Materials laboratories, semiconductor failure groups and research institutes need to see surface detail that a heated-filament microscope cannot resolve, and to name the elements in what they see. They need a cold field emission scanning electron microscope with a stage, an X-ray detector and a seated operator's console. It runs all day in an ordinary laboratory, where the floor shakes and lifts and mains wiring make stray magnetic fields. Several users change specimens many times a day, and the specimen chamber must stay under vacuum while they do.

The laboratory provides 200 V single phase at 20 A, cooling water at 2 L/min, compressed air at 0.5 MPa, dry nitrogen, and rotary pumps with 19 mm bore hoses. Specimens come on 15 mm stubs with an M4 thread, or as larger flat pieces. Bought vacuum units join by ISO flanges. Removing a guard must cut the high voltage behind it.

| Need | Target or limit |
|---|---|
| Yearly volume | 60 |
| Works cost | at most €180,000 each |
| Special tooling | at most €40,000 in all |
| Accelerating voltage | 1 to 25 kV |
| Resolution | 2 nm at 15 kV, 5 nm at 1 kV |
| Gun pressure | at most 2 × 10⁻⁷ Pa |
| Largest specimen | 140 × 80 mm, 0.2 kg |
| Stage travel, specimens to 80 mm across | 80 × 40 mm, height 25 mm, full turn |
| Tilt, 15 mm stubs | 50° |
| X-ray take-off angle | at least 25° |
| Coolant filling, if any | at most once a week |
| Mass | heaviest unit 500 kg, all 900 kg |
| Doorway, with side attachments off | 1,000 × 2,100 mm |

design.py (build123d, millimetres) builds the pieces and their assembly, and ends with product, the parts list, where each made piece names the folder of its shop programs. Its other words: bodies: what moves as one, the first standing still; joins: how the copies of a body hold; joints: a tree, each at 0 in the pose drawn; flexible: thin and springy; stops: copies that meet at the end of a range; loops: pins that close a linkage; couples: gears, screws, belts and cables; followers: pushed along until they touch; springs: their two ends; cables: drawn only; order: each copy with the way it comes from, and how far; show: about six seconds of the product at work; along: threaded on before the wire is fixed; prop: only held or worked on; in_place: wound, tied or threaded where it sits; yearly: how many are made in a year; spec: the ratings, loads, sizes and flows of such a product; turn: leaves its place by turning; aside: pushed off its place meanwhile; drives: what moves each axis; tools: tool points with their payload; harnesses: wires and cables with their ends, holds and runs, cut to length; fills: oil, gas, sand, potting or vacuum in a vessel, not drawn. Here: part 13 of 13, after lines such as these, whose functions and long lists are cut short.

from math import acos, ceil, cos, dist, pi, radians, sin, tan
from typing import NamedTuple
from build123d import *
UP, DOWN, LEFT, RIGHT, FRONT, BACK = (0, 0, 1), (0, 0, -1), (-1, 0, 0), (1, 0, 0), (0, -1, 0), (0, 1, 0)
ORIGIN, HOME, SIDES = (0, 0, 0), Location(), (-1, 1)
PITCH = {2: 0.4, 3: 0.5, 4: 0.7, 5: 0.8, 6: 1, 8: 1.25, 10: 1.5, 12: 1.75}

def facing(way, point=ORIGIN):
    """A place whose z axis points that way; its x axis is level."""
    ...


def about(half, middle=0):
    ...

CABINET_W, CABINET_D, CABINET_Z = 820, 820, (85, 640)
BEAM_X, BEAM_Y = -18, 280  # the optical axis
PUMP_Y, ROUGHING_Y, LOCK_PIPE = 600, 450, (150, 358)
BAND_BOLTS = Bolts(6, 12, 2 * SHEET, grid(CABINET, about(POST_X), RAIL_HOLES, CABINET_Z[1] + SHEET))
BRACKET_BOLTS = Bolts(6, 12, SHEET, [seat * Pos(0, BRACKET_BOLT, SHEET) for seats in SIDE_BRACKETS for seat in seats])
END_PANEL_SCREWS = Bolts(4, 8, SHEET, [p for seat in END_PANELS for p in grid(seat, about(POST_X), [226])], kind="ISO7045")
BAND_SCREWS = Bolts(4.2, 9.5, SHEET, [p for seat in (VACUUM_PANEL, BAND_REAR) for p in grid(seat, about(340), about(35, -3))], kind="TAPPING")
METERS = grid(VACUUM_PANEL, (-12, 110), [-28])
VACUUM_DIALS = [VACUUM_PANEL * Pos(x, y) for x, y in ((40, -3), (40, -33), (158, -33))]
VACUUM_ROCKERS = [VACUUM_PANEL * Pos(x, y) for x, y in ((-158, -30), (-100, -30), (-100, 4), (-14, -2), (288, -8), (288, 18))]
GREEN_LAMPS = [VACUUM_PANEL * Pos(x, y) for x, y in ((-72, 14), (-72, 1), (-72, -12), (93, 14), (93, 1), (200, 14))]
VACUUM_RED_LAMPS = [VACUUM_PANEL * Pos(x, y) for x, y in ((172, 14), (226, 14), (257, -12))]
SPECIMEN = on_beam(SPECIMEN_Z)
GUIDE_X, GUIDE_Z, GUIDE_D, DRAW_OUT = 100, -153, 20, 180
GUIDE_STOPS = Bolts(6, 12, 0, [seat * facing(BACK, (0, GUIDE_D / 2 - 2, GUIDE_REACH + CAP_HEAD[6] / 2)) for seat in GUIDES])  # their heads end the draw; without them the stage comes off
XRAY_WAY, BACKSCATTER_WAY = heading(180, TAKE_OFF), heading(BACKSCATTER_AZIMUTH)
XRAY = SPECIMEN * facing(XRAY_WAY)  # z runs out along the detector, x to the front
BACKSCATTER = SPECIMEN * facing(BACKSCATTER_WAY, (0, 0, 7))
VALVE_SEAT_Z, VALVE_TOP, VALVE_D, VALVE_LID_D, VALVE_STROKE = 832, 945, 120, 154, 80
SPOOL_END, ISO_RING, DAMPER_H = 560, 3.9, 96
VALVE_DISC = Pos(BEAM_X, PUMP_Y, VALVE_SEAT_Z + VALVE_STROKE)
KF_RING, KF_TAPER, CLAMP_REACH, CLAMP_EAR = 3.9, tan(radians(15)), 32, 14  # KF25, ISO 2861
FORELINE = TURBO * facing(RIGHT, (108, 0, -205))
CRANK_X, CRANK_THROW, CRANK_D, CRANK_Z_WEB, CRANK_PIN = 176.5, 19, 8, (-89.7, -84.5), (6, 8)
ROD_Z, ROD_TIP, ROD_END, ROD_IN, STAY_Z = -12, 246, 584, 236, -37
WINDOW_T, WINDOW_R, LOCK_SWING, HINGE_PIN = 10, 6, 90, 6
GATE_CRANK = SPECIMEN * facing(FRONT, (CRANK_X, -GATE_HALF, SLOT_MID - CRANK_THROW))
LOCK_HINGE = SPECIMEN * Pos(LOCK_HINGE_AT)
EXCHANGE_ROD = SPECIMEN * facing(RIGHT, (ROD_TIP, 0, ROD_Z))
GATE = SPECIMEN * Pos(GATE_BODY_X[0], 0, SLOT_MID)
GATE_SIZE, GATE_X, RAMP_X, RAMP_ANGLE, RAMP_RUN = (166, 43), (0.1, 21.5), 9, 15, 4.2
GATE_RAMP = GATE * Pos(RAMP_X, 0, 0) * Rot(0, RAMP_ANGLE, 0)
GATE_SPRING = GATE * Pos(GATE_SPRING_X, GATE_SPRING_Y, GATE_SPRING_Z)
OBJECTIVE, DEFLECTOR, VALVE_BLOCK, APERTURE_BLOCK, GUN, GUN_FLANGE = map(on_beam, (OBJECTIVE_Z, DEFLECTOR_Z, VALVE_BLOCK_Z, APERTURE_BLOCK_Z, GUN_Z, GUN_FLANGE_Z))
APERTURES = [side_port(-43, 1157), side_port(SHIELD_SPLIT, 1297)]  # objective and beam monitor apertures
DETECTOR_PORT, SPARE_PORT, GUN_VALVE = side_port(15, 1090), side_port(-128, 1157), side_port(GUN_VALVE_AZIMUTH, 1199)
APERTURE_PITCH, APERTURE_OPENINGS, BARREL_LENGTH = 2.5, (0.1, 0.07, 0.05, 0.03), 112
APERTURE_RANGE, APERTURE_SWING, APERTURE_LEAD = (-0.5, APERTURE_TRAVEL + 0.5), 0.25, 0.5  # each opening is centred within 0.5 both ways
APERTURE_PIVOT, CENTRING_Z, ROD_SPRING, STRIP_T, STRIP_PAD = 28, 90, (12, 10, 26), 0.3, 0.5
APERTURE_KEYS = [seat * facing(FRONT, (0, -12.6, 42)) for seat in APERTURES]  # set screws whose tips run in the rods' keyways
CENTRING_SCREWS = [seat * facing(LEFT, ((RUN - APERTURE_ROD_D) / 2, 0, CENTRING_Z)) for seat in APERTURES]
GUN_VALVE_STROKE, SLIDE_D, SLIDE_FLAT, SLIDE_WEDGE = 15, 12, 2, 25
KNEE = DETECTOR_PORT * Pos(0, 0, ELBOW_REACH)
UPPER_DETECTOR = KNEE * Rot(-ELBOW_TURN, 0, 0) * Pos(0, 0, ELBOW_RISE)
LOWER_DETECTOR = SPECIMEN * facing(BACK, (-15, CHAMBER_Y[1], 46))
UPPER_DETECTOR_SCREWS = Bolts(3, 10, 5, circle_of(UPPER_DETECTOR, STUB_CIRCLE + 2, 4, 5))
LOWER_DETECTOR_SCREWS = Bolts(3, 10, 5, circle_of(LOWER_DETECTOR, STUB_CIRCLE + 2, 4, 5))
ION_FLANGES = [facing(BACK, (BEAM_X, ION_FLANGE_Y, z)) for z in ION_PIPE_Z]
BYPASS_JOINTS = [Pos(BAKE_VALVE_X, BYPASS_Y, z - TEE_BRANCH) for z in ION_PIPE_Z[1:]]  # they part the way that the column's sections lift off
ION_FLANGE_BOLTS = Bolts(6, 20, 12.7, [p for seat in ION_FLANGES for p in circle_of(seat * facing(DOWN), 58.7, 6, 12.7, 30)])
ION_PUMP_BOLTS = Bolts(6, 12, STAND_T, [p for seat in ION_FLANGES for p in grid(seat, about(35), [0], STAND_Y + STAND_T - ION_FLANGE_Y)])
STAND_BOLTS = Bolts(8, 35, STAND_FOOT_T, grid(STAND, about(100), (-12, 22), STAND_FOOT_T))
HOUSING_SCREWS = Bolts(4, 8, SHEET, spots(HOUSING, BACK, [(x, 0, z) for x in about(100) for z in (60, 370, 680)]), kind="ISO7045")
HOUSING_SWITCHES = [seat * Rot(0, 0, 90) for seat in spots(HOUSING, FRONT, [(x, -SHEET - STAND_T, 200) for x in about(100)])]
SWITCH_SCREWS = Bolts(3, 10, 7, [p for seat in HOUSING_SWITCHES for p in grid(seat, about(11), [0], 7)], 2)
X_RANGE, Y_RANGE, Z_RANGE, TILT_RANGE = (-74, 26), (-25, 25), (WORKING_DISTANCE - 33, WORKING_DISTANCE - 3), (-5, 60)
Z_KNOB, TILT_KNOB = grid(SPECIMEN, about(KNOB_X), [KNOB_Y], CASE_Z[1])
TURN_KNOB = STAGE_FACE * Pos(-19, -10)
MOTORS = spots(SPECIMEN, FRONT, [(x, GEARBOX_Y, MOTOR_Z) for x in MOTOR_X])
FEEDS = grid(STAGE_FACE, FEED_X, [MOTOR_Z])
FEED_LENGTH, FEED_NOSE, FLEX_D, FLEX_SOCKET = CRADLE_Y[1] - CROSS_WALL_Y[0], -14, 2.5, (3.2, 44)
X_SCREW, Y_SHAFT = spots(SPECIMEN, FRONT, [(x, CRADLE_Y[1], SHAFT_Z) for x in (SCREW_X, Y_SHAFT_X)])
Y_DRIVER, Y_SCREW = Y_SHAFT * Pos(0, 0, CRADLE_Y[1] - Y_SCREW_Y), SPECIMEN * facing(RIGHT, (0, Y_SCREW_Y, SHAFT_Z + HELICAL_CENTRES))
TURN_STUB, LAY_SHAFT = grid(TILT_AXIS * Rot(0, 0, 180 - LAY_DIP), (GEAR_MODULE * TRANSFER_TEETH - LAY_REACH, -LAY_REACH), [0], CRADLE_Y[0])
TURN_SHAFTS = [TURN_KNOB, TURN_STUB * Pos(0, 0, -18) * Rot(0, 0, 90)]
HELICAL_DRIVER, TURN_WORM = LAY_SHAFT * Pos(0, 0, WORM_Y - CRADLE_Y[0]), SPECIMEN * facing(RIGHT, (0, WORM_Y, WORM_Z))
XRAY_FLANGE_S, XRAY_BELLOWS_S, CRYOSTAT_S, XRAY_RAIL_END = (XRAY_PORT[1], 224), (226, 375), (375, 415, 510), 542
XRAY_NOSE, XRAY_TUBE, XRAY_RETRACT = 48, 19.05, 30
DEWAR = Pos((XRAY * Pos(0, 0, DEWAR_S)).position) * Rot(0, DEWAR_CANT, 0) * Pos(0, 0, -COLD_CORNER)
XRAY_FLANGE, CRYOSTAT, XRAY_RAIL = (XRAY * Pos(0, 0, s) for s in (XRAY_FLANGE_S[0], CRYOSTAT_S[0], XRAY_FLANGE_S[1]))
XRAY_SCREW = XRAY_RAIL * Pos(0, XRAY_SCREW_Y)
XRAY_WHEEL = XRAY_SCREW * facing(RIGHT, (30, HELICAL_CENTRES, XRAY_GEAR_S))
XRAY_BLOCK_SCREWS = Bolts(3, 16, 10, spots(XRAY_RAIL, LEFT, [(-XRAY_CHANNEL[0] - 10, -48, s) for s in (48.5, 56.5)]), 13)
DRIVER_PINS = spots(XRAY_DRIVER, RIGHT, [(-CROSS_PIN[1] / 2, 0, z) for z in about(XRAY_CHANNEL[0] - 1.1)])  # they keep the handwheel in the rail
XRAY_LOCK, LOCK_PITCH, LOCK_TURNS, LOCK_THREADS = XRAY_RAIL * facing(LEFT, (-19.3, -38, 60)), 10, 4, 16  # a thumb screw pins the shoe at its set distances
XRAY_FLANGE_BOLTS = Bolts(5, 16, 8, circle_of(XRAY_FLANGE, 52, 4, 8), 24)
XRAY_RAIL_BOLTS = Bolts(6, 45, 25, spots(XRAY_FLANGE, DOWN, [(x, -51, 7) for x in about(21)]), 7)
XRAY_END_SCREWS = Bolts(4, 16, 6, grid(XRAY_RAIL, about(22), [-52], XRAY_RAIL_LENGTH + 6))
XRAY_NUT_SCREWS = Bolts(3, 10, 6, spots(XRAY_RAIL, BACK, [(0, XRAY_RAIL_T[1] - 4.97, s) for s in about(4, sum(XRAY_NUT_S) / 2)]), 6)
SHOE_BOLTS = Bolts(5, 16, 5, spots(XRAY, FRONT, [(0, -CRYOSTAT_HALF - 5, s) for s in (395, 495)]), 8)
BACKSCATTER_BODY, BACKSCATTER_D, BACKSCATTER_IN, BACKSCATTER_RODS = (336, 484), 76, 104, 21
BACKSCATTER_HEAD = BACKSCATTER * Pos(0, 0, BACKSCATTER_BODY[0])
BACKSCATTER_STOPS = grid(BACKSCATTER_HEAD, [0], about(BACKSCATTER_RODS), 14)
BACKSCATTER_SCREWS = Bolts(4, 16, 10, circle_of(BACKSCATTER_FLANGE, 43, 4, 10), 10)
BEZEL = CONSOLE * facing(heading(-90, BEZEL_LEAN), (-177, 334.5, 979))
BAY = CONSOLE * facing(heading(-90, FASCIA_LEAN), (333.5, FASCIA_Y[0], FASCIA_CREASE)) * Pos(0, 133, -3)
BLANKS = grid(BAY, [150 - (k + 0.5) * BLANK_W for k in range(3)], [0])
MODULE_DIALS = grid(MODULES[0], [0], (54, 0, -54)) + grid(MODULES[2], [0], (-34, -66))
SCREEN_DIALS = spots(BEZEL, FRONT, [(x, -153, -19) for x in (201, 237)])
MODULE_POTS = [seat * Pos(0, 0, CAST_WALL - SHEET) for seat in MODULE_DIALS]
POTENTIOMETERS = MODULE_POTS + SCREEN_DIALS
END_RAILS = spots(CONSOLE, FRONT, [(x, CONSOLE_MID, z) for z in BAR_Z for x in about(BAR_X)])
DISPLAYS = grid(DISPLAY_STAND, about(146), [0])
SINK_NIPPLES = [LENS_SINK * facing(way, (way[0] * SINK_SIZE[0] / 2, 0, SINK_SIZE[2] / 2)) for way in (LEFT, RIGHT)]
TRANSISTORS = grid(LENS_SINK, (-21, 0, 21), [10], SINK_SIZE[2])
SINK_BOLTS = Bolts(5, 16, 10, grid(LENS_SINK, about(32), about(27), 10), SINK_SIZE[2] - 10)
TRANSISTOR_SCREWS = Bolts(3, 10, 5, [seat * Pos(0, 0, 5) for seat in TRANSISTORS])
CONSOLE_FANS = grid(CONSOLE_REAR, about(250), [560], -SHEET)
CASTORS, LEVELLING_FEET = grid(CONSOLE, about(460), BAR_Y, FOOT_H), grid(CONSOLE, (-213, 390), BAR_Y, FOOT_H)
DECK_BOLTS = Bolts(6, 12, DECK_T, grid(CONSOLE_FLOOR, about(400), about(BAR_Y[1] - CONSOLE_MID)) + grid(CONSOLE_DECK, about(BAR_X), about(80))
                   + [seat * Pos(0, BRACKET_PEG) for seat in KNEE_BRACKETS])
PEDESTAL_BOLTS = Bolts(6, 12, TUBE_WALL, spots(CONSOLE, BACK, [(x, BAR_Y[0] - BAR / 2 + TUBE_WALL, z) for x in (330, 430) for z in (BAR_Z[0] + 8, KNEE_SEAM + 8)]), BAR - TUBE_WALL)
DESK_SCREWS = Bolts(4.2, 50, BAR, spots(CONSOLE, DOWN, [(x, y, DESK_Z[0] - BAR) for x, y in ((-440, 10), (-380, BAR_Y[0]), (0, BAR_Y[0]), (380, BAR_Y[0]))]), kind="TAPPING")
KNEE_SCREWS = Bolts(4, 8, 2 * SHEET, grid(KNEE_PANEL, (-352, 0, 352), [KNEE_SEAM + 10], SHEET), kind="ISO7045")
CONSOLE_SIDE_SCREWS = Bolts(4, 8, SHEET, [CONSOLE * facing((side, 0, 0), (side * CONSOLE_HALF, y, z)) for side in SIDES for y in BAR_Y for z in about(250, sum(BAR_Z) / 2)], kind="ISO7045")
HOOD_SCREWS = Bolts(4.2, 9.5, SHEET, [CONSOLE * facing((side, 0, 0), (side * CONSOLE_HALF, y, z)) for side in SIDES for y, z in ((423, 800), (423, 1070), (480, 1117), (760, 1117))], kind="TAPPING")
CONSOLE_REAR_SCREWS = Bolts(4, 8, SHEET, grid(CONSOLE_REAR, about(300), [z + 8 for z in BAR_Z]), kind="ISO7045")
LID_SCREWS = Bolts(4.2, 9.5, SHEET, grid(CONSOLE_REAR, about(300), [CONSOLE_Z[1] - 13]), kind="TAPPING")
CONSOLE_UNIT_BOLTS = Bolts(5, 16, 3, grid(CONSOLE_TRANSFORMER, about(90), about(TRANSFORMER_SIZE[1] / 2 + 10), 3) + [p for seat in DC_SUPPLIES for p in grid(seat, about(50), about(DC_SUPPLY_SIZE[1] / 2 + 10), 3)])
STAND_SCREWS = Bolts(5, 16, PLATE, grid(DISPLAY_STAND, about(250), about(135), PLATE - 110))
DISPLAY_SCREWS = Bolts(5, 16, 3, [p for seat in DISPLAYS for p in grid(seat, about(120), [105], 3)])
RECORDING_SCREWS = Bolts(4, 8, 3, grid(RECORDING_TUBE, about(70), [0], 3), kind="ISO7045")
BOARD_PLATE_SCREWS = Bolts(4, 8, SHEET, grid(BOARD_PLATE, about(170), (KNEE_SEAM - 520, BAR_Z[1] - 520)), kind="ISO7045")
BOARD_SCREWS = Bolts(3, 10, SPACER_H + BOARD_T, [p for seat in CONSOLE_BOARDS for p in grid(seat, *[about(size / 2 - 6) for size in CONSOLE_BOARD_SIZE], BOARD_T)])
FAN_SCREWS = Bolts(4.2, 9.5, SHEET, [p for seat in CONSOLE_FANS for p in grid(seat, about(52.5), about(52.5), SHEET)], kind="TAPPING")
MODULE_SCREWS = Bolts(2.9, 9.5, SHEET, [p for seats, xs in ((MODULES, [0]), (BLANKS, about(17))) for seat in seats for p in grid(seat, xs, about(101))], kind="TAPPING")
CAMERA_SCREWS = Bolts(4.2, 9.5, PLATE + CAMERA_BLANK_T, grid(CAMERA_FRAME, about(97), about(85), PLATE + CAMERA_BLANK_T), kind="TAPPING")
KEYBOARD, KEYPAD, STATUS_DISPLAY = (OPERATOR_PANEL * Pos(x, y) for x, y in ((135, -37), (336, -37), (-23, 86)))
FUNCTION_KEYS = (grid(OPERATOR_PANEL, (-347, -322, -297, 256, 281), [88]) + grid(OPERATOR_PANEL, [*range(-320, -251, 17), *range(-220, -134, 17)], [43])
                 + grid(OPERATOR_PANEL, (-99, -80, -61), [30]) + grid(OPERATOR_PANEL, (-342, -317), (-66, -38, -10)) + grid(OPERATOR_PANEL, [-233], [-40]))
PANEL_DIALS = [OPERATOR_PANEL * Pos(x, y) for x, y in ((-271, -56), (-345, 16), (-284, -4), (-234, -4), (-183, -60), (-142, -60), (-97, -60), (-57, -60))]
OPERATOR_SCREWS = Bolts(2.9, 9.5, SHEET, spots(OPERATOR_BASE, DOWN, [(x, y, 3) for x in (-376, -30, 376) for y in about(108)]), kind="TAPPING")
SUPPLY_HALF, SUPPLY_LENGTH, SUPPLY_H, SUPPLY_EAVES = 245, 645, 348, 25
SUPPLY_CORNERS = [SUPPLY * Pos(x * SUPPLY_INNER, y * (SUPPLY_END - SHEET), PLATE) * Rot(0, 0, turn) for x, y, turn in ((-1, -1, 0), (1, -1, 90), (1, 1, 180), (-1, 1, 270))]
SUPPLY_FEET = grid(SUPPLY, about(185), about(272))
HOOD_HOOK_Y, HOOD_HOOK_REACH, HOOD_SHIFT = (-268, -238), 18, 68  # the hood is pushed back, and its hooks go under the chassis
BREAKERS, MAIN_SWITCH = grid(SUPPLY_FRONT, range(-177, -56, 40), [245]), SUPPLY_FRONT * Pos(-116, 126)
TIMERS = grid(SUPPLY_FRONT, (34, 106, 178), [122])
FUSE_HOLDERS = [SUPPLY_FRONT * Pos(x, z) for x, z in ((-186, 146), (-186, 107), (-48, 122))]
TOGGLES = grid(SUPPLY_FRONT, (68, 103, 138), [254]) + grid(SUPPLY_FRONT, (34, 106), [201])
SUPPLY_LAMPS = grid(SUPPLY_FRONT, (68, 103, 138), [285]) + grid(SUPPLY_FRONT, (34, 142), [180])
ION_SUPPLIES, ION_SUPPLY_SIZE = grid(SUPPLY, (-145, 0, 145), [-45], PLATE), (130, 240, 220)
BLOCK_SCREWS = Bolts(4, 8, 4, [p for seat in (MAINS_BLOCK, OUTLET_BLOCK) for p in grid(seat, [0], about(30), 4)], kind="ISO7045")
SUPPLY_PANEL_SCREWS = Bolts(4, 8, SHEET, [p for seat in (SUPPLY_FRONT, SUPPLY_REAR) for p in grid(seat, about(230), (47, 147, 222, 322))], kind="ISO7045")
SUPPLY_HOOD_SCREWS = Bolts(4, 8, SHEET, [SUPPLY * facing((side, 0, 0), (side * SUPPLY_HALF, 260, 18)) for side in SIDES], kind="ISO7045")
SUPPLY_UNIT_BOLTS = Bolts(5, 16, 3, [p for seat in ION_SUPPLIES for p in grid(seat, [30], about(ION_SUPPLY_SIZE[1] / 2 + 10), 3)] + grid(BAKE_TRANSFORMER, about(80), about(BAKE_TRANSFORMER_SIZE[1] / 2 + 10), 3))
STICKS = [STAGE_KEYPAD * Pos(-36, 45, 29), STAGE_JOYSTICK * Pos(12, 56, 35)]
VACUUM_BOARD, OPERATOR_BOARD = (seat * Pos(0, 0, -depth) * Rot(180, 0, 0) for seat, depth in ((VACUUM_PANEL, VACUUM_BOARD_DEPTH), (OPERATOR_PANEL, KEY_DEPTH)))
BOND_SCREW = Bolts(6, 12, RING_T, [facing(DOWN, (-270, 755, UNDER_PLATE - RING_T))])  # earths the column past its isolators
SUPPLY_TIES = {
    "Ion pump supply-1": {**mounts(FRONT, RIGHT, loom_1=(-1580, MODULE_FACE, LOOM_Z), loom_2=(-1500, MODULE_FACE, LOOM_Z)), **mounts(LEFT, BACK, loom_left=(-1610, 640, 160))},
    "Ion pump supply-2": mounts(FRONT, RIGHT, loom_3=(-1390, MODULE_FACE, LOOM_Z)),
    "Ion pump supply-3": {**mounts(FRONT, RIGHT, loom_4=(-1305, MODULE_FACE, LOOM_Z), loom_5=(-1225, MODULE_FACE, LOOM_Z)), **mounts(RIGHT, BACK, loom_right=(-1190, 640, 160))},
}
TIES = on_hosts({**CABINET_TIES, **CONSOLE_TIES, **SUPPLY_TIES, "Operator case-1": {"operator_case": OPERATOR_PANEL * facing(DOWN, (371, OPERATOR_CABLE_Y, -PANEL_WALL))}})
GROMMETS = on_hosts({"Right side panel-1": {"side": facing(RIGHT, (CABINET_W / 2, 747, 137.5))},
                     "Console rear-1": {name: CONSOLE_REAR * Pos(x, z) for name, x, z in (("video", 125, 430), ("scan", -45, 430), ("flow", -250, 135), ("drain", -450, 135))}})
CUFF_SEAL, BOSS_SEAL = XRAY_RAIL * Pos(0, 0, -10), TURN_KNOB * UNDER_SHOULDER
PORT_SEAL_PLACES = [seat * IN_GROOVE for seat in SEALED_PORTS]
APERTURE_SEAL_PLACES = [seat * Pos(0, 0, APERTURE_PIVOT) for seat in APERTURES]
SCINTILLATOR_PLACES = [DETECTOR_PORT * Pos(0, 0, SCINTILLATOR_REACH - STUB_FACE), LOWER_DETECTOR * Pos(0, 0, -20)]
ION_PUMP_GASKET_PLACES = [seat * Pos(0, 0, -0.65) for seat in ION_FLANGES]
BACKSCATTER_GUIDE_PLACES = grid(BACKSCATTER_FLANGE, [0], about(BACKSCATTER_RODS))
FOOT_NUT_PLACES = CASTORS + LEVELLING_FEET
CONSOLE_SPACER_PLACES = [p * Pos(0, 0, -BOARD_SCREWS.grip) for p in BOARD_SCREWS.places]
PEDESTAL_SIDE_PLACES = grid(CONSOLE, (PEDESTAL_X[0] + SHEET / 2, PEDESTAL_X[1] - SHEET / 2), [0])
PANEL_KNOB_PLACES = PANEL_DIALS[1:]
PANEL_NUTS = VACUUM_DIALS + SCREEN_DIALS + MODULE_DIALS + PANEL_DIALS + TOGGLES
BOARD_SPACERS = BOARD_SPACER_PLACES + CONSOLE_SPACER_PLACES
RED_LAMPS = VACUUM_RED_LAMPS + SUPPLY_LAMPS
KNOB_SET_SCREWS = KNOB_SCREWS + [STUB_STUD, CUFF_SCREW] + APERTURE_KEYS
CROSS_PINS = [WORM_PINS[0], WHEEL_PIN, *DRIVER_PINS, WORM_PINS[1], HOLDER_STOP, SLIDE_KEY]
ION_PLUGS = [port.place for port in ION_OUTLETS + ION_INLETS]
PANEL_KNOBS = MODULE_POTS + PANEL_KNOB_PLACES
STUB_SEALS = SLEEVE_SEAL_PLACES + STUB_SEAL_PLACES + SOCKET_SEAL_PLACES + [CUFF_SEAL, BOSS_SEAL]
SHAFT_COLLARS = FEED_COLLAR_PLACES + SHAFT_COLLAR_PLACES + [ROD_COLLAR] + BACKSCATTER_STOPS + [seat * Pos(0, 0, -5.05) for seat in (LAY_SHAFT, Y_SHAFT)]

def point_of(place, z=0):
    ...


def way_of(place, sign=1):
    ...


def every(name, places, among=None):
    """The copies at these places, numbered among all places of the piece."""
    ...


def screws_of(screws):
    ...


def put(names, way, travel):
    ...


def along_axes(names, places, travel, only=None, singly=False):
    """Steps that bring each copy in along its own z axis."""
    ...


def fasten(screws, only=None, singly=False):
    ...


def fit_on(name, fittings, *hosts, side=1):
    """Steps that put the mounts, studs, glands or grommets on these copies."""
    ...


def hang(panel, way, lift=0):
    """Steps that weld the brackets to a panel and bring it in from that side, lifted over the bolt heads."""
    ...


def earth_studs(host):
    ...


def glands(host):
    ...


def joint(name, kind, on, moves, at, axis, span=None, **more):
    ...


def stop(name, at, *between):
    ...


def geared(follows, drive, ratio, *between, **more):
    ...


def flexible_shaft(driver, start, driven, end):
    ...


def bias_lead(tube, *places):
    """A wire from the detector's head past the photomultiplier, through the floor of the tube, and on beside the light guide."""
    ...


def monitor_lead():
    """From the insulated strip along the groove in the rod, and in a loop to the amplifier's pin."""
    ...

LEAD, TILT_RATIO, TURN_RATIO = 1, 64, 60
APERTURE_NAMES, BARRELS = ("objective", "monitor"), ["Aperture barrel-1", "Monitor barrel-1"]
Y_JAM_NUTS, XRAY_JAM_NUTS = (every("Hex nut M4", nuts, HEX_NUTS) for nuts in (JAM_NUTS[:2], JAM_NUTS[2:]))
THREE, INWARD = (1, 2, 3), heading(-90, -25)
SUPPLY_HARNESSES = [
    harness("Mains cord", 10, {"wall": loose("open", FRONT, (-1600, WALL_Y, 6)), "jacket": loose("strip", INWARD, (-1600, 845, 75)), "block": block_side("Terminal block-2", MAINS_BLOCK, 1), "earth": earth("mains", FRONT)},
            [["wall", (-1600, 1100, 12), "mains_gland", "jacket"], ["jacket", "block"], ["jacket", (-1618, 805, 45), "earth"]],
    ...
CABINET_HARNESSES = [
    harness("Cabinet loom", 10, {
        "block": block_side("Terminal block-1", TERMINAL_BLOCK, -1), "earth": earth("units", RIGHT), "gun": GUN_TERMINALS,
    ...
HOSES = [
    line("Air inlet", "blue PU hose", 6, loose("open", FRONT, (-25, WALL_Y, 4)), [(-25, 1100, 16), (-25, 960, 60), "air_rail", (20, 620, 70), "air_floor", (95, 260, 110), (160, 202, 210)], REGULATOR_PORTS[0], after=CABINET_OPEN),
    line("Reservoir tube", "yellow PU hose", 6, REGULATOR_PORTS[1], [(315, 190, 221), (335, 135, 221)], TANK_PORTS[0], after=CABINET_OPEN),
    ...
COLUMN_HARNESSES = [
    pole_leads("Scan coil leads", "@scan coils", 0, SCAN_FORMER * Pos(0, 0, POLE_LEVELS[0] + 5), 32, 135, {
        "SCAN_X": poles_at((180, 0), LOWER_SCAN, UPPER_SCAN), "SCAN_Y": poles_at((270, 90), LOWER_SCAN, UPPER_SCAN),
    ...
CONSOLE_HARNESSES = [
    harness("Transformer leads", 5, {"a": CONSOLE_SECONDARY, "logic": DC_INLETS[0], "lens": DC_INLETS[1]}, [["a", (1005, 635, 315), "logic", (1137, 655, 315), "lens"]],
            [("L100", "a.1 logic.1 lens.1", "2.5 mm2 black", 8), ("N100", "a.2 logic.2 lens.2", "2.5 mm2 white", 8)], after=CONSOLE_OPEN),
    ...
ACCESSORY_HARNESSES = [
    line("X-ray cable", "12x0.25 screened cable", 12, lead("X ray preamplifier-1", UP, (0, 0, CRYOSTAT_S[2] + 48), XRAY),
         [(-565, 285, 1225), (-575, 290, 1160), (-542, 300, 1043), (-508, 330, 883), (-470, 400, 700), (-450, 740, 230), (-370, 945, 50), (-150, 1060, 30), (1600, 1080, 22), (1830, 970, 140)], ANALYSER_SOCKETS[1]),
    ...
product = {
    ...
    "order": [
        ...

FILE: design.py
        put(every("Port seal", PORT_SEAL_PLACES)[-1:], way_of(UPPER_DETECTOR), 100),
        put(["Detector tube-1"], way_of(UPPER_DETECTOR), 100),
        *fasten(UPPER_DETECTOR_SCREWS),
        {"group": "lower detector", "steps": [
            {"put": ["Detector tube-2"]},
            put(["Lower light guide-1"], FRONT, 100),
            put(["Scintillator-2"], FRONT, 100),
            put(["Detector head-2"], BACK, 100),
        ]},
        {"put": ["@lower detector"], "path": [(0, 26, 0), (-450, 0, 0)]},
        *fasten(LOWER_DETECTOR_SCREWS, singly=True),
        put(["Detector head-1"], way_of(UPPER_DETECTOR), 100),
        put(every("Ion pump gasket", ION_PUMP_GASKET_PLACES), BACK, 100),
        put(every("Ion pump", ION_FLANGES), BACK, 100),
        *fasten(ION_FLANGE_BOLTS, singly=True),
        *along_axes(every("Ion pump plug", ION_PLUGS), ION_PLUGS, 40, (4, 5, 6)),
        {"group": "pump stand", "steps": [
            {"put": ["Stand foot-1"]},
            put(["Pump stand-1"], UP, 100),
            put(every("Housing switch", HOUSING_SWITCHES), FRONT, 100),
            *fasten(SWITCH_SCREWS),
        ]},
        put(["@pump stand"], BACK, 100),
        *fasten(STAND_BOLTS, singly=True),
        *fasten(ION_PUMP_BOLTS),
        *fasten(BOND_SCREW),
        *fit_on("Tie mount", TIES, "Load plate-1", "Gun supply-1", "Shelf-1", "Chamber-1", "Stage case-1", "Pump stand-1", "Frame post-4"),
        {"group": "left housing", "steps": [
            {"put": ["Left housing shell-1"]},
            put(["Housing lid-1"], UP, 100),
            put(["Side mesh-1"], RIGHT, 100),
            put(["Cheek mesh-1"], RIGHT, 100),
        ]},
        {"put": ["@left housing"], "path": [(-55, 0, 0), (0, 100, 0), (-400, 0, 0)]},
        {"group": "right housing", "steps": [
            {"put": ["Right housing shell-1"]},
            put(["Housing lid-2"], UP, 100),
            put(["Side mesh-2"], LEFT, 100),
            put(["Cheek mesh-2"], LEFT, 100),
        ]},
        put(["@right housing"], RIGHT, 100),
        *fasten(HOUSING_SCREWS),
        put(["Cable guide-1"], UP, 100),

        {"group": "x-ray slide", "steps": [
            {"put": ["X ray flange-1"]},
            put(["X ray rail-1"], XRAY_WAY, 100),
            *fasten(XRAY_RAIL_BOLTS),
            put(["X ray scale-1"], FRONT, 100),
            {"group": "x-ray screw", "steps": [
                {"put": ["X ray screw-1"]},
                *[put([copy], way_of(XRAY, -1), 50) for copy in ("X ray thrust block-1", "Helical follower-3", *XRAY_JAM_NUTS)],
            ]},
            put(["@x-ray screw"], XRAY_WAY, 300),
            *fasten(XRAY_BLOCK_SCREWS),
            put(["Helical driver-3"], way_of(XRAY * facing(BACK)), 100),
            put(["X ray handwheel-1"], FRONT, 100),
            put(every("Cross pin", DRIVER_PINS, CROSS_PINS), way_of(DRIVER_PINS[0]), 100),
            put(every("Stub seal", [CUFF_SEAL], STUB_SEALS), XRAY_WAY, 100),
        ]},
        put(["@x-ray slide"], XRAY_WAY, 100),
        *fasten(XRAY_FLANGE_BOLTS),
        {"group": "x-ray detector", "steps": [
            {"put": ["Cryostat-1"]},
            put(["Seal off valve-1"], BACK, 40),
            put(["Probe tube-1"], way_of(XRAY, -1), 100),
            put(["X ray bellows-1"], way_of(XRAY, -1), 100),
            put(["Bellows cuff-1"], way_of(XRAY, -1), 200),
            put(["Dewar neck-1"], UP, 100),
            put(["Dewar bottom-1"], UP, 100),
            {"group": "flask", "steps": [
                {"put": ["Flask body-1"]},
                put(["Flask end-1"], way_of(DEWAR), 100),
                put(["Flask end-2"], way_of(DEWAR, -1), 100),
                put(["Cold stem-1"], DOWN, 100),
                put(["Neck collar-1"], way_of(DEWAR), 100),
                put(["Fill neck-1"], way_of(DEWAR), 100),
                {"put": ["Superinsulation-1"], "in_place": "wound"},
                {"group": "dewar top", "steps": [{"put": ["Dewar top-1"]}, put(["Neck collar-2"], way_of(DEWAR), 100)]},
                put(["@dewar top"], way_of(DEWAR), 100),
                put(["Dewar shell-1"], way_of(DEWAR, -1), 480),
            ]},
            put(["@flask"], way_of(DEWAR), 160),
            put(["Cold finger-1"], way_of(XRAY, -1), 100),
            put(["Finger support-1"], way_of(XRAY, -1), 100),
            put(["X ray crystal-1"], way_of(XRAY, -1), 100),
            put(["X ray window-1"], way_of(XRAY, -1), 100),
            put(["Socket seal-6"], XRAY_WAY, 100),
            put(["X ray preamplifier-1"], XRAY_WAY, 100),
            {"group": "x-ray shoe", "steps": [
                {"put": ["X ray shoe-1"]},
                put(["X ray nut-1"], way_of(SHOE_BOLTS.places[0]), 100),
                *fasten(XRAY_NUT_SCREWS),
            ]},
            put(["@x-ray shoe"], way_of(SHOE_BOLTS.places[0]), 100),
            *fasten(SHOE_BOLTS),
        ]},
        put(["@x-ray detector"], XRAY_WAY, 100),
        put(["Knob set screw-5"], BACK, 100),
        put(["Thumb screw-2"], BACK, 40),
        put(["Dewar cap-1"], way_of(DEWAR), 100),
        put(["Level sensor-1"], way_of(DEWAR), 360),
        put(["X ray rail end-1"], XRAY_WAY, 100),
        *fasten(XRAY_END_SCREWS),
        {"group": "backscatter detector", "steps": [
            {"put": ["Backscatter flange-1"]},
            put(["Backscatter seal-1"], BACKSCATTER_WAY, 100),
        ]},
        put(["@backscatter detector"], BACKSCATTER_WAY, 100),
        *fasten(BACKSCATTER_SCREWS),
        {"group": "backscatter probe", "steps": [
            {"put": ["Backscatter head-1"]},
            put(["Backscatter tube-1"], BACKSCATTER_WAY, 100),
            put(["Backscatter scintillator-1"], BACKSCATTER_WAY, 100),
        ]},
        put(["@backscatter probe"], BACKSCATTER_WAY, 100),
        put(every("Backscatter guide", BACKSCATTER_GUIDE_PLACES), BACKSCATTER_WAY, 100),
        put(every("Shaft collar", BACKSCATTER_STOPS, SHAFT_COLLARS), BACKSCATTER_WAY, 100),
        put(["Backscatter can-1"], BACKSCATTER_WAY, 100),
        put(["Backscatter plug-1"], DOWN, 100),
        put(["Thumb screw-1"], UP, 100),
        *hang("Left side panel-1", LEFT),
        *hang("Right side panel-1", RIGHT),
        *[{"put": screws_of(BRACKET_BOLTS)[side + 1:side + 3], "path": [(0, 0, 350), (-45 * side, 0, 0), (0, -CABINET_D, 0)]} for side in SIDES],
        *fit_on("Grommet", GROMMETS, "Right side panel-1"),
        put(["Band side-1"], LEFT, 100),
        put(["Band side-2"], RIGHT, 100),
        *fasten(BAND_BOLTS, singly=True),
        *hang("Front panel-1", FRONT, 8),
        *hang("Rear panel-1", BACK, 8),
        *fasten(END_PANEL_SCREWS),
        {"group": "vacuum panel", "steps": [
            {"put": ["Vacuum panel-1"]},
            put(every("Vacuum meter", METERS), FRONT, 100),
            put(every("Vacuum rocker", VACUUM_ROCKERS), FRONT, 100),
            put(["Green button-1"], FRONT, 100),
            put(["Air button-1"], FRONT, 100),
            put(every("Green lamp", GREEN_LAMPS), FRONT, 100),
            put(every("Red lamp", VACUUM_RED_LAMPS, RED_LAMPS), FRONT, 100),
            put(every("Gauge selector", VACUUM_DIALS), BACK, 100),
            put(every("Panel nut", VACUUM_DIALS, PANEL_NUTS), FRONT, 100),
            put(every("Selector knob", VACUUM_DIALS), FRONT, 100),
            put(["Vacuum board-1"], BACK, 100),
        ]},
        put(["@vacuum panel"], FRONT, 100),
        put(["Band rear-1"], BACK, 100),
        *fasten(BAND_SCREWS),
        put(["Table top-1"], FRONT, 100),
        {"group": "console frame", "steps": [
            {"put": ["Long rail-4"]},
            put(["Console post-1", "Console post-3"], UP, 100),
            put(["Long rail-3"], UP, 100),
            put(["Long rail-1"], UP, 100),
            put(["Desk arm-1"], FRONT, 100),
            put(every("End rail", END_RAILS), BACK, 100),
            put(["Console post-2", "Console post-4"], BACK, 100),
            put(["Long rail-5"], BACK, 100),
            put(["Long rail-2"], BACK, 100),
            put(["Gland tab-2"], BACK, 100),
            put(every("Foot nut", FOOT_NUT_PLACES), DOWN, 100),
            put(every("Castor", CASTORS), DOWN, 100),
            put(every("Levelling foot", LEVELLING_FEET), DOWN, 100),
        ]},
        put(["@console frame"], UP, 100),
        {"group": "console floor", "steps": [{"put": ["Console floor-1"]}, *earth_studs("Console floor-1")]},
        put(["@console floor"], BACK, 100),
        {"group": "console deck", "steps": [{"put": ["Console deck-1"]}, *fit_on("Tie mount", TIES, "Console deck-1")]},
        put(["@console deck"], UP, 100),
        *fasten(DECK_BOLTS),
        {"put": ["Board plate-1"], "path": [(0, 15, 0), (0, 0, -60), (0, 520, 0)]},
        *fasten(BOARD_PLATE_SCREWS),
        *fit_on("Tie mount", TIES, "Console post-2", "Long rail-3", "Board plate-1"),
        *glands("Gland tab-2"),
        put(every("Board spacer", CONSOLE_SPACER_PLACES, BOARD_SPACERS), BACK, 100),
        put(["Processor board-1"], BACK, 100),
        put(["Image board-1"], BACK, 100),
        put(["Scan board-1"], BACK, 100),
        put(["Lens board-1"], BACK, 100),
        *fasten(BOARD_SCREWS),
        {"put": ["Console transformer-1"], "path": [(0, 0, 10), (30, 0, 0), (0, 400, 0)]},
        put(["Logic supply-1"], BACK, 100),
        put(["Lens supply-1"], BACK, 100),
        {"put": ["Lens sink-1"], "path": [(0, 0, 10), (0, 400, 0)]},
        *fasten(CONSOLE_UNIT_BOLTS, singly=True),
        *fasten(SINK_BOLTS),
        *along_axes(every("Hose fitting", SINK_NIPPLES), SINK_NIPPLES, 10),
        put(every("Pass transistor", TRANSISTORS), UP, 30),
        *fasten(TRANSISTOR_SCREWS),
        {"group": "pedestal", "steps": [
            {"put": ["Pedestal back-1"]},
            put(["Pedestal front-1"], FRONT, 100),
            put(every("Pedestal side", PEDESTAL_SIDE_PLACES), FRONT, 100),
            put(["Recording tube-1"], FRONT, 100),
            *fasten(RECORDING_SCREWS),
            put(["Camera blank-1"], FRONT, 100),
            put(["Camera frame-1"], FRONT, 100),
            *fasten(CAMERA_SCREWS),
        ]},
        put(["@pedestal"], FRONT, 100),
        *fasten(PEDESTAL_BOLTS, singly=True),
        put(["Desk-1"], UP, 100),
        *fasten(DESK_SCREWS, singly=True),
        *hang("Knee panel-1", FRONT, 8),
        put(["Knee strip-1"], FRONT, 100),
        *fasten(KNEE_SCREWS),
        put(["Display stand-1"], UP, 100),
        *fasten(STAND_SCREWS),
        *fit_on("Tie mount", TIES, "Display stand-1"),
        put(every("Viewing tube", DISPLAYS), UP, 100),
        *fasten(DISPLAY_SCREWS),
        put(["Console side-1"], LEFT, 100),
        put(["Console side-2"], RIGHT, 100),
        *fasten(CONSOLE_SIDE_SCREWS),
        {"group": "fascia", "steps": [
            {"put": ["Fascia-1"]},
            put(["Screen filter-1"], way_of(BEZEL, -1), 100),
            {"put": every("Potentiometer", SCREEN_DIALS, POTENTIOMETERS), "path": [way_of(SCREEN_DIALS[0], -18), way_of(BEZEL, -120)]},
            put(every("Panel nut", SCREEN_DIALS, PANEL_NUTS), way_of(SCREEN_DIALS[0]), 100),
            put(every("Screen knob", SCREEN_DIALS), way_of(SCREEN_DIALS[0]), 100),
            put(["Rotation module-1"], way_of(BAY), 100),
            put(["Signal module-1"], way_of(BAY), 100),
            put(["Focus module-1"], way_of(BAY), 100),
            put(every("Blank module", BLANKS), way_of(BAY), 100),
            *fasten(MODULE_SCREWS),
            put(every("Potentiometer", MODULE_POTS, POTENTIOMETERS), way_of(BAY, -1), 100),
            put(every("Panel nut", MODULE_DIALS, PANEL_NUTS), way_of(BAY), 100),
            put(every("Panel knob", MODULE_POTS, PANEL_KNOBS), way_of(BAY), 100),
            put(["Green button-2"], way_of(BAY), 100),
        ]},
        put(["@fascia"], FRONT, 100),
        put(["Console lid-1"], UP, 100),
        *fasten(HOOD_SCREWS),
        {"group": "operator panel", "steps": [
            {"put": ["Operator case-1"]},
            put(["Keyboard bed-1", "Keyboard keys-1"], way_of(KEYBOARD), 100),
            put(["Keypad bed-1"], way_of(KEYBOARD), 100),
            put(["Status display-1"], way_of(KEYBOARD), 100),
            put(every("Function key", FUNCTION_KEYS), way_of(KEYBOARD), 100),
            put(every("Panel encoder", PANEL_DIALS), way_of(KEYBOARD, -1), 100),
            put(every("Panel nut", PANEL_DIALS, PANEL_NUTS), way_of(KEYBOARD), 100),
            put(["Magnification knob-1"], way_of(KEYBOARD), 100),
            put(every("Panel knob", PANEL_KNOB_PLACES, PANEL_KNOBS), way_of(KEYBOARD), 100),
            *fit_on("Tie mount", TIES, "Operator case-1"),
            {"put": ["Operator board-1"], "path": [way_of(OPERATOR_BOARD, 4), (0, 0, -60)]},
            put(["Operator base-1"], DOWN, 100),
            *fasten(OPERATOR_SCREWS),
        ]},
        put(["@operator panel"], FRONT, 100),
        {"group": "supply chassis", "steps": [
            {"put": ["Supply chassis-1"]},
            put(every("Supply corner", SUPPLY_CORNERS), UP, 100),
            put(every("Rubber foot", SUPPLY_FEET), DOWN, 100),
            *earth_studs("Supply chassis-1"),
        ]},
        put(["@supply chassis"], UP, 100),
        put(every("Ion pump supply", ION_SUPPLIES), UP, 100),
        *along_axes(every("Ion pump plug", ION_PLUGS), ION_PLUGS, 40, THREE),
        put(["Bake transformer-1"], UP, 100),
        *fasten(SUPPLY_UNIT_BOLTS),
        put(["Terminal block-2", "Terminal block-3"], UP, 100),
        *fasten(BLOCK_SCREWS),
        *fit_on("Tie mount", TIES, *SUPPLY_TIES),
        {"group": "supply front", "steps": [
            {"put": ["Supply front-1"]},
            *earth_studs("Supply front-1"),
            put(every("Breaker", BREAKERS), FRONT, 100),
            put(["Main breaker-1"], FRONT, 100),
            put(every("Timer", TIMERS), FRONT, 100),
            put(every("Fuse holder", FUSE_HOLDERS), FRONT, 100),
            put(every("Red lamp", SUPPLY_LAMPS, RED_LAMPS), FRONT, 100),
            put(every("Toggle switch", TOGGLES), BACK, 100),
            put(every("Panel nut", TOGGLES, PANEL_NUTS), FRONT, 100),
        ]},
        put(["@supply front"], FRONT, 100),
        {"group": "supply rear", "steps": [{"put": ["Supply rear-1"]}, *earth_studs("Supply rear-1")]},
        put(["@supply rear"], BACK, 100),
        *fasten(SUPPLY_PANEL_SCREWS),
        *glands("Supply rear-1"),
        {"group": "supply hood", "steps": [{"put": ["Supply hood-1"]}, *earth_studs("Supply hood-1")]},
        {"put": ["@supply hood"], "path": [(0, -HOOD_SHIFT, 0), (0, 0, SUPPLY_H + 20)]},
        *fasten(SUPPLY_HOOD_SCREWS),
        {"group": "console rear", "steps": [
            {"put": ["Console rear-1"]},
            put(every("Fan", CONSOLE_FANS), FRONT, 100),
            *fasten(FAN_SCREWS),
            *fit_on("Grommet", GROMMETS, "Console rear-1"),
        ]},
        put(["@console rear"], BACK, 100),
        *fasten(CONSOLE_REAR_SCREWS),
        *fasten(LID_SCREWS),
        put(["Analyser tower-1", "Analyser window-1"], UP, 100),
        put(["Computer tower-1"], UP, 100),
        put(["Monitor-1", "Monitor screen-1"], UP, 100),
        put(["Motor controller-1"], UP, 100),
        put(["Detector amplifier-1"], UP, 100),
        put(["Manual cover-1"], UP, 100),
        put(["Stage keypad-1"], UP, 100),
        put(["Stage joystick-1"], UP, 100),
        put(every("Joystick handle", STICKS), UP, 30),
        put(["Scan interface-1"], UP, 100),
        put(["Computer keyboard-1"], UP, 100),
        put(["Mouse-1"], UP, 100),
        put(["Spare tubing-1"], UP, 100),
    ],
    "joints": [
        joint("draw out", "slide", "frame", "stage", SPECIMEN, FRONT, (0, DRAW_OUT)),
        joint("z", "slide", "stage", "z carriage", SPECIMEN, UP, Z_RANGE, holds_by=["Z screw-1", "Lead nut-1"]),
        joint("z knob", "hinge", "stage", "z knob", Z_KNOB, UP),
        joint("tilt", "hinge", "z carriage", "cradle", SPECIMEN, BACK, TILT_RANGE, holds_by=["Tilt worm-1", "Tilt wheel-1"], after={"z": Z_RANGE[0]}),
        joint("tilt knob", "hinge", "z carriage", "tilt knob", TILT_KNOB, UP),
        joint("x", "slide", "cradle", "x table", SPECIMEN, BACK, X_RANGE),
        joint("x screw", "hinge", "cradle", "x screw", X_SCREW, BACK),
        joint("x motor", "hinge", "stage", "x motor", MOTORS[0], BACK),
        joint("y", "slide", "x table", "y table", SPECIMEN, RIGHT, Y_RANGE),
        joint("y screw", "hinge", "x table", "y screw", Y_SCREW, RIGHT),
        joint("y driver", "hinge", "x table", "y driver", Y_DRIVER, BACK),
        joint("y shaft", "hinge", "cradle", "y shaft", Y_SHAFT, BACK),
        joint("y feed", "hinge", "stage", "y feed", FEEDS[1], BACK),
        joint("y motor", "hinge", "stage", "y motor", MOTORS[1], BACK),
        joint("rotation", "hinge", "y table", "turntable", SPECIMEN, UP, holds_by=["Rotation worm-1", "Rotation wheel-1"]),
        joint("rotation worm", "hinge", "y table", "rotation worm", TURN_WORM, RIGHT),
        joint("cross shaft", "hinge", "x table", "cross shaft", TURN_WORM, RIGHT),
        joint("helical driver", "hinge", "x table", "helical driver", HELICAL_DRIVER, BACK),
        joint("lay shaft", "hinge", "cradle", "lay shaft", LAY_SHAFT, BACK),
        joint("rotation stub", "hinge", "cradle", "rotation stub", TURN_STUB, BACK),
        joint("rotation knob", "hinge", "stage", "rotation knob", TURN_KNOB, BACK),
        joint("gate lever", "hinge", "frame", "gate crank", GATE_CRANK, FRONT, (0, 180), holds_by=["Stem seal-1", "Gate crank-1"]),
        joint("gate wedge", "slide", "frame", "gate wedge", GATE, DOWN, (0, 2 * CRANK_THROW)),
        joint("gate", "slide", "gate wedge", "gate", GATE_RAMP, way_of(GATE_RAMP), (0, RAMP_RUN)),
        joint("airlock", "hinge", "frame", "airlock", LOCK_HINGE, DOWN, (0, LOCK_SWING)),
        joint("exchange rod", "turn-slide", "airlock", "exchange rod", EXCHANGE_ROD, LEFT, (0, ROD_IN), holds_by=["Holder plunger-2", "Exchange rod-1"], after={"gate lever": 180}),
        joint("main valve", "slide", "frame", "main valve disc", VALVE_DISC, DOWN, (0, VALVE_STROKE)),
        joint("gun valve", "slide", "frame", "gun valve slide", GUN_VALVE, way_of(GUN_VALVE, -1), (0, GUN_VALVE_STROKE)),
        *[moving for k, (name, pivot, screw) in enumerate(zip(APERTURE_NAMES, APERTURE_SEAL_PLACES, CENTRING_SCREWS), 1) for moving in (
            joint(f"{name} aperture", "turn-slide", "frame", f"{name} aperture", pivot, way_of(pivot), about=list(UP), range={"slide": APERTURE_RANGE, "turn": about(APERTURE_SWING)}, holds_by=[f"Holder plunger-{k + 2}", f"Aperture rod-{k}"]),
            joint(f"{name} knob", "screw", f"{name} aperture", f"{name} knob", pivot, way_of(pivot, -1), [360 * end / APERTURE_LEAD for end in APERTURE_RANGE], pitch=APERTURE_LEAD),
            joint(f"{name} centring", "screw", "frame", f"{name} centring", screw, way_of(screw, -1), about(180), pitch=APERTURE_LEAD))],
        joint("x-ray detector", "slide", "frame", "x-ray detector", XRAY_RAIL, XRAY_WAY, (0, XRAY_RETRACT), holds_by=["X ray screw-1", "X ray nut-1"], after={"x-ray lock": 360 * LOCK_TURNS}),
        joint("x-ray screw", "hinge", "frame", "x-ray screw", XRAY_SCREW, XRAY_WAY),
        joint("x-ray handwheel", "hinge", "frame", "x-ray handwheel", XRAY_WHEEL, way_of(XRAY_WHEEL)),
        joint("x-ray lock", "screw", "frame", "x-ray lock", XRAY_LOCK, way_of(XRAY_LOCK), (0, 360 * LOCK_THREADS), pitch=PITCH[4], comes_out=True),
        joint("backscatter detector", "slide", "frame", "backscatter detector", BACKSCATTER_HEAD, way_of(BACKSCATTER, -1), (0, BACKSCATTER_IN), holds_by=["Thumb screw-1", "Backscatter guide-2"]),  # the thumb screw is eased first
    ],
    "stops": [
        stop("draw out", 0, "Stage door-1", "Chamber-1"), stop("draw out", DRAW_OUT, screws_of(GUIDE_STOPS)[0], "Guide bush-3"),
        *[stop("z", end, "Z carriage-1", "Stage face-1") for end in Z_RANGE],
        *[stop("tilt", end, "Cradle plate-1", "Z carriage-1") for end in TILT_RANGE],
        *[stop("x", end, "X table-1", "Tilt cradle-1") for end in X_RANGE],
        *[stop("y", end, "Y table-1", "X table-1") for end in Y_RANGE],
        *[stop("gate wedge", end, "Gate wedge-1", "Gate body-1") for end in (0, 2 * CRANK_THROW)],
        *[stop("gate", end, "Gate-1", "Gate wedge-1") for end in (0, RAMP_RUN)],
        stop("airlock", 0, "Airlock box-1", "Gate body-1"),
        stop("exchange rod.slide", 0, "Shaft collar-5", "Rod bush-1"), stop("exchange rod.slide", ROD_IN, "Rod ball-1", "Rod bush-1"),
        stop("main valve", 0, "Main cylinder rod-1", "Main cylinder-1"), stop("main valve", VALVE_STROKE, "Main valve disc-1", "Main valve body-1"),
        *[stop("gun valve", end, "Gun valve rod-1", "Gun valve cylinder-1") for end in (0, GUN_VALVE_STROKE)],
        *[stop(f"{name} aperture.slide", end, rod, key) for name, rod, key in zip(APERTURE_NAMES, every("Aperture rod", APERTURES), every("Knob set screw", APERTURE_KEYS, KNOB_SET_SCREWS)) for end in APERTURE_RANGE],
        stop("x-ray detector", 0, "X ray shoe-1", "X ray flange-1"), stop("x-ray detector", XRAY_RETRACT, "X ray shoe-1", "X ray rail end-1"),
        stop("backscatter detector", 0, "Backscatter head-1", "Shaft collar-6"), stop("backscatter detector", BACKSCATTER_IN, "Backscatter head-1", "Backscatter flange-1"),
    ],
    "loops": [{"between": ["gate wedge", "gate crank"], "type": "slot", "at": point_of(GATE_CRANK * Pos(0, CRANK_THROW), CRANK_Z_WEB[0] - CRANK_PIN[1] / 2), "axis": list(FRONT), "along": list(RIGHT)}],
    "followers": [
        {"joint": "gate", "between": ["Gate-1", "Gate body-1"], "toward": 1},
        *[{"joint": f"{name} aperture.turn", "between": [f"Aperture rod-{k}", f"Centring screw-{k}"], "toward": -1} for k, name in enumerate(APERTURE_NAMES, 1)],
    ],

    "couples": [
        geared("z knob", "z", -360 / LEAD, "Z screw-1", "Lead nut-1", unit=True),
        geared("tilt knob", "tilt", TILT_RATIO, "Tilt worm-1", "Tilt wheel-1", unit=True),
        geared("x screw", "x", -360 / LEAD, "X screw-1", "Lead nut-2", unit=True),
        geared("x motor", "x screw", 1, cable=True),  # here and below the cable is a flexible shaft, which turns
        geared("y screw", "y", -360 / LEAD, "Y screw-1", "Y nut-1", unit=True),
        geared("y driver", "y screw", 1, "Helical driver-2", "Helical follower-2", unit=True),
        geared("y shaft", "y driver", 1, "Y drive shaft-1", "Helical driver-2"),  # no teeth: a flat in a sliding D-bore
        geared("y feed", "y shaft", 1, cable=True),
        geared("y motor", "y feed", -1, "Spur gear-1", "Spur gear-2"),
        geared("rotation worm", "rotation", TURN_RATIO, "Rotation worm-1", "Rotation wheel-1", unit=True),
        geared("cross shaft", "rotation worm", 1, "Rotation worm shaft-1", "Rotation worm-1"),  # no teeth: a flat in a sliding D-bore
        geared("helical driver", "cross shaft", 1, "Helical driver-1", "Helical follower-1", unit=True),  # a bought pair of gears; the X table is their housing
        geared("lay shaft", "helical driver", 1, "Lay shaft-1", "Helical driver-1"),  # no teeth: a flat in a sliding D-bore
        geared("rotation stub", "lay shaft", -1, "Transfer gear-1", "Transfer gear-2"),
        geared("rotation knob", "rotation stub", 1, cable=True),
        geared("x-ray screw", "x-ray detector", -360 / LEAD, "X ray screw-1", "X ray nut-1", unit=True),
        geared("x-ray handwheel", "x-ray screw", 1, "Helical driver-3", "Helical follower-3", unit=True),
        *[geared(f"{name} aperture.slide", f"{name} knob", APERTURE_LEAD / 360, f"Aperture rod-{k}", f"Aperture knob-{k}") for k, name in enumerate(APERTURE_NAMES, 1)],
    ],
    "springs": [
        {"copy": "X ray bellows-1", "from": ["frame", point_of(XRAY, XRAY_BELLOWS_S[0])], "to": ["x-ray detector", point_of(XRAY, XRAY_BELLOWS_S[1])]},
        {"copy": "Aperture spring-3", "from": ["gate wedge", point_of(GATE_SPRING)], "to": ["gate", point_of(GATE_SPRING, ROD_SPRING[2])]},
        *[{"copy": f"Aperture spring-{k}", "from": ["frame", point_of(seat)], "to": [f"{name} aperture", point_of(seat, -ROD_SPRING[2])]} for k, (name, seat) in enumerate(zip(APERTURE_NAMES, APERTURES), 1)],
    ],
    "drives": [
        {"joint": "x", "by": ["Stage motor-1", "Stage motor shaft-1"], "rated": 200, "peak": 300, "speed": 2, "brake": False},
        {"joint": "y", "by": ["Stage motor-2", "Stage motor shaft-2"], "rated": 100, "peak": 150, "speed": 2, "brake": False},
        {"joint": "main valve", "by": ["Main cylinder-1", "Main cylinder rod-1"], "rated": 780, "peak": 900, "speed": 80, "brake": False},
        {"joint": "gun valve", "by": ["Gun valve cylinder-1", "Gun valve rod-1"], "rated": 150, "peak": 200, "speed": 30, "brake": False},
    ],
    "tools": [{"on": "Specimen stub-1", "at": point_of(SPECIMEN), "payload_kg": 0.3}],
    "fills": [{"in": "Flask body-1", "of": "liquid nitrogen", "litres": 7.5}],
    # Supplies: mains 200 V, 20 A, by the mains cord to the main breaker. The display breaker (5 A drawn) feeds the console transformer by the console feed.
    # Bake transformer, 100 V 15 A: ion breaker, three fuses and switches, three ion pump supplies (5 kV, 40 mA, ion pump cables); evacuation breaker, by the cabinet feed
    # to the turbo pump drive (3.5 A, pump cable) and gun supply (0.8 A; 30 kV by the high-voltage cable); bake breaker, switches and timers, by the thermostat to the bake heater and its thermal fuses (2.5 A), and to the gun's anode heater.
    # Turbo pump drive, 24 V 2 A: sequencer, control strip, five solenoid valves (valve lead), two vent valves (chamber loom) and gauges.
    # Sequencer inputs: Penning and Pirani gauges, water flow, air pressure, valve, gate and airlock reed switches; it enables the gun supply through both housing switches (interlock loom)
    # and the set-point contacts of the three ion pump supplies. The second poles of the housing switches enable those supplies (ion pump cables).
    # Console transformer, 100 V: logic supply (5 V 6 A for processor and operator panel; 15 V 2 A for image board, detector heads and monitor amplifier);
    # lens supply (24 V 10 A for lens and deflection coils, by the lens and scan cables; 24 V 5 A for three tubes and two fans).
    # Stage motors: 24 V, 0.5 A each from the motor controller. Computers, monitor, motor controller and detector amplifier have cords of their own.
    # Earth: mains cord to the supply chassis; from its studs to the supply's front, rear and hood, the console floor and the cabinet's tray, and from the tray to gun supply, bake heater and load plate.
    # Air, 0.5 MPa: regulator, non-return valve and reservoir, valve bank, main cylinder, gun valve and three vacuum valves. Water, 2 L/min: turbo pump, flow switch, lens sink, drain.
    "harnesses": SUPPLY_HARNESSES + CABINET_HARNESSES + HOSES + COLUMN_HARNESSES + CONSOLE_HARNESSES + ACCESSORY_HARNESSES,
    "cables": [
        # Flexible shafts in the vacuum. Over tilt and height X and Y draw up to 32 more core out of their sockets: 135 apart and 84 out of line, they bend to R75, 30 cores.
        # That of the rotation slides 3 in 16
        flexible_shaft("x motor", point_of(FEEDS[0], FEED_NOSE), "x screw", point_of(X_SCREW, FEED_LENGTH + 6)),
        flexible_shaft("y feed", point_of(FEEDS[1], FEED_NOSE), "y shaft", point_of(Y_SHAFT, FEED_LENGTH + 6)),
        flexible_shaft("rotation knob", point_of(TURN_SHAFTS[0], 8), "rotation stub", point_of(TURN_SHAFTS[1], 8)),
        bias_lead(UPPER_DETECTOR, KNEE, SCINTILLATOR_PLACES[0] * Pos(0, 0, 4)),
        bias_lead(LOWER_DETECTOR, SCINTILLATOR_PLACES[1] * Pos(0, 0, 4)),
        monitor_lead(),
    ],
    "show": [
        {"move": {"airlock": 60}, "seconds": 0.6}, {"move": {"airlock": 0}, "seconds": 0.6},
        {"move": {"gate lever": 180, "gun valve": GUN_VALVE_STROKE}, "seconds": 0.4},
        {"move": {"exchange rod.slide": ROD_IN}, "seconds": 0.6}, {"move": {"exchange rod.slide": 0}, "seconds": 0.6},
        {"move": {"gate lever": 0, "gun valve": 0, "backscatter detector": BACKSCATTER_IN, "objective knob": 360 * APERTURE_PITCH / APERTURE_LEAD, "x-ray lock": 360 * LOCK_TURNS}, "seconds": 0.7},
        {"move": {"backscatter detector": 0, "x-ray detector": XRAY_RETRACT, "main valve": VALVE_STROKE}, "seconds": 0.7},
        {"move": {"draw out": DRAW_OUT, "z": Z_RANGE[0]}, "seconds": 1},
        {"move": {"tilt": 45, "x": -40, "y": 20, "rotation": 180}, "seconds": 1.2},
        {"move": {"tilt": 0, "x": 0, "y": 0, "rotation": 360}, "seconds": 1},
        {"move": {"draw out": 0, "z": 0, "x-ray detector": 0, "main valve": 0, "objective knob": 0}, "seconds": 1},
        {"move": {"x-ray lock": 0}, "seconds": 0.2},
    ],
    "spec": {
        "grams": 795000, "volts": 200, "watts": 4000, "mbar": 7e-6, "bake_c": 150,
        "hot": {"Bake heater-1": 150, "Bake heater-2": 150},
        "flows": [{"of": "water", "bar": 1, "in": point_of(SINK_NIPPLES[0], 18), "out": point_of(SINK_NIPPLES[1], 18), "bore": 6}],
        "vacuum": ["Chamber-1", "Gun chamber-1", "Stage case-1", "Pump duct-1", "Main valve body-1", "Airlock box-1"],
        "mates": [["Gun chamber-1", "CF100 flange", point_of(GUN_FLANGE), list(UP)], ["Gun flange-1", "CF100 flange", point_of(GUN_FLANGE), list(DOWN)],
                  *[[name, "CF40 flange", point_of(seat), list(BACK)] for name, seat in zip(every("Ion pump flange", ION_FLANGES), ION_FLANGES)],
                  ["Spool flange-1", "ISO-K100 flange", [BEAM_X, PUMP_Y, SPOOL_END], list(DOWN)], ["Foreline valve-1", "KF25 flange", point_of(FORELINE), list(LEFT)],
                  ["Turbo pump-1", "KF25 flange", point_of(FORELINE, -KF_RING), list(RIGHT)], ["Bypass flange-3", "CF16 flange", point_of(BYPASS_JOINTS[0]), list(UP)]],
    },
}
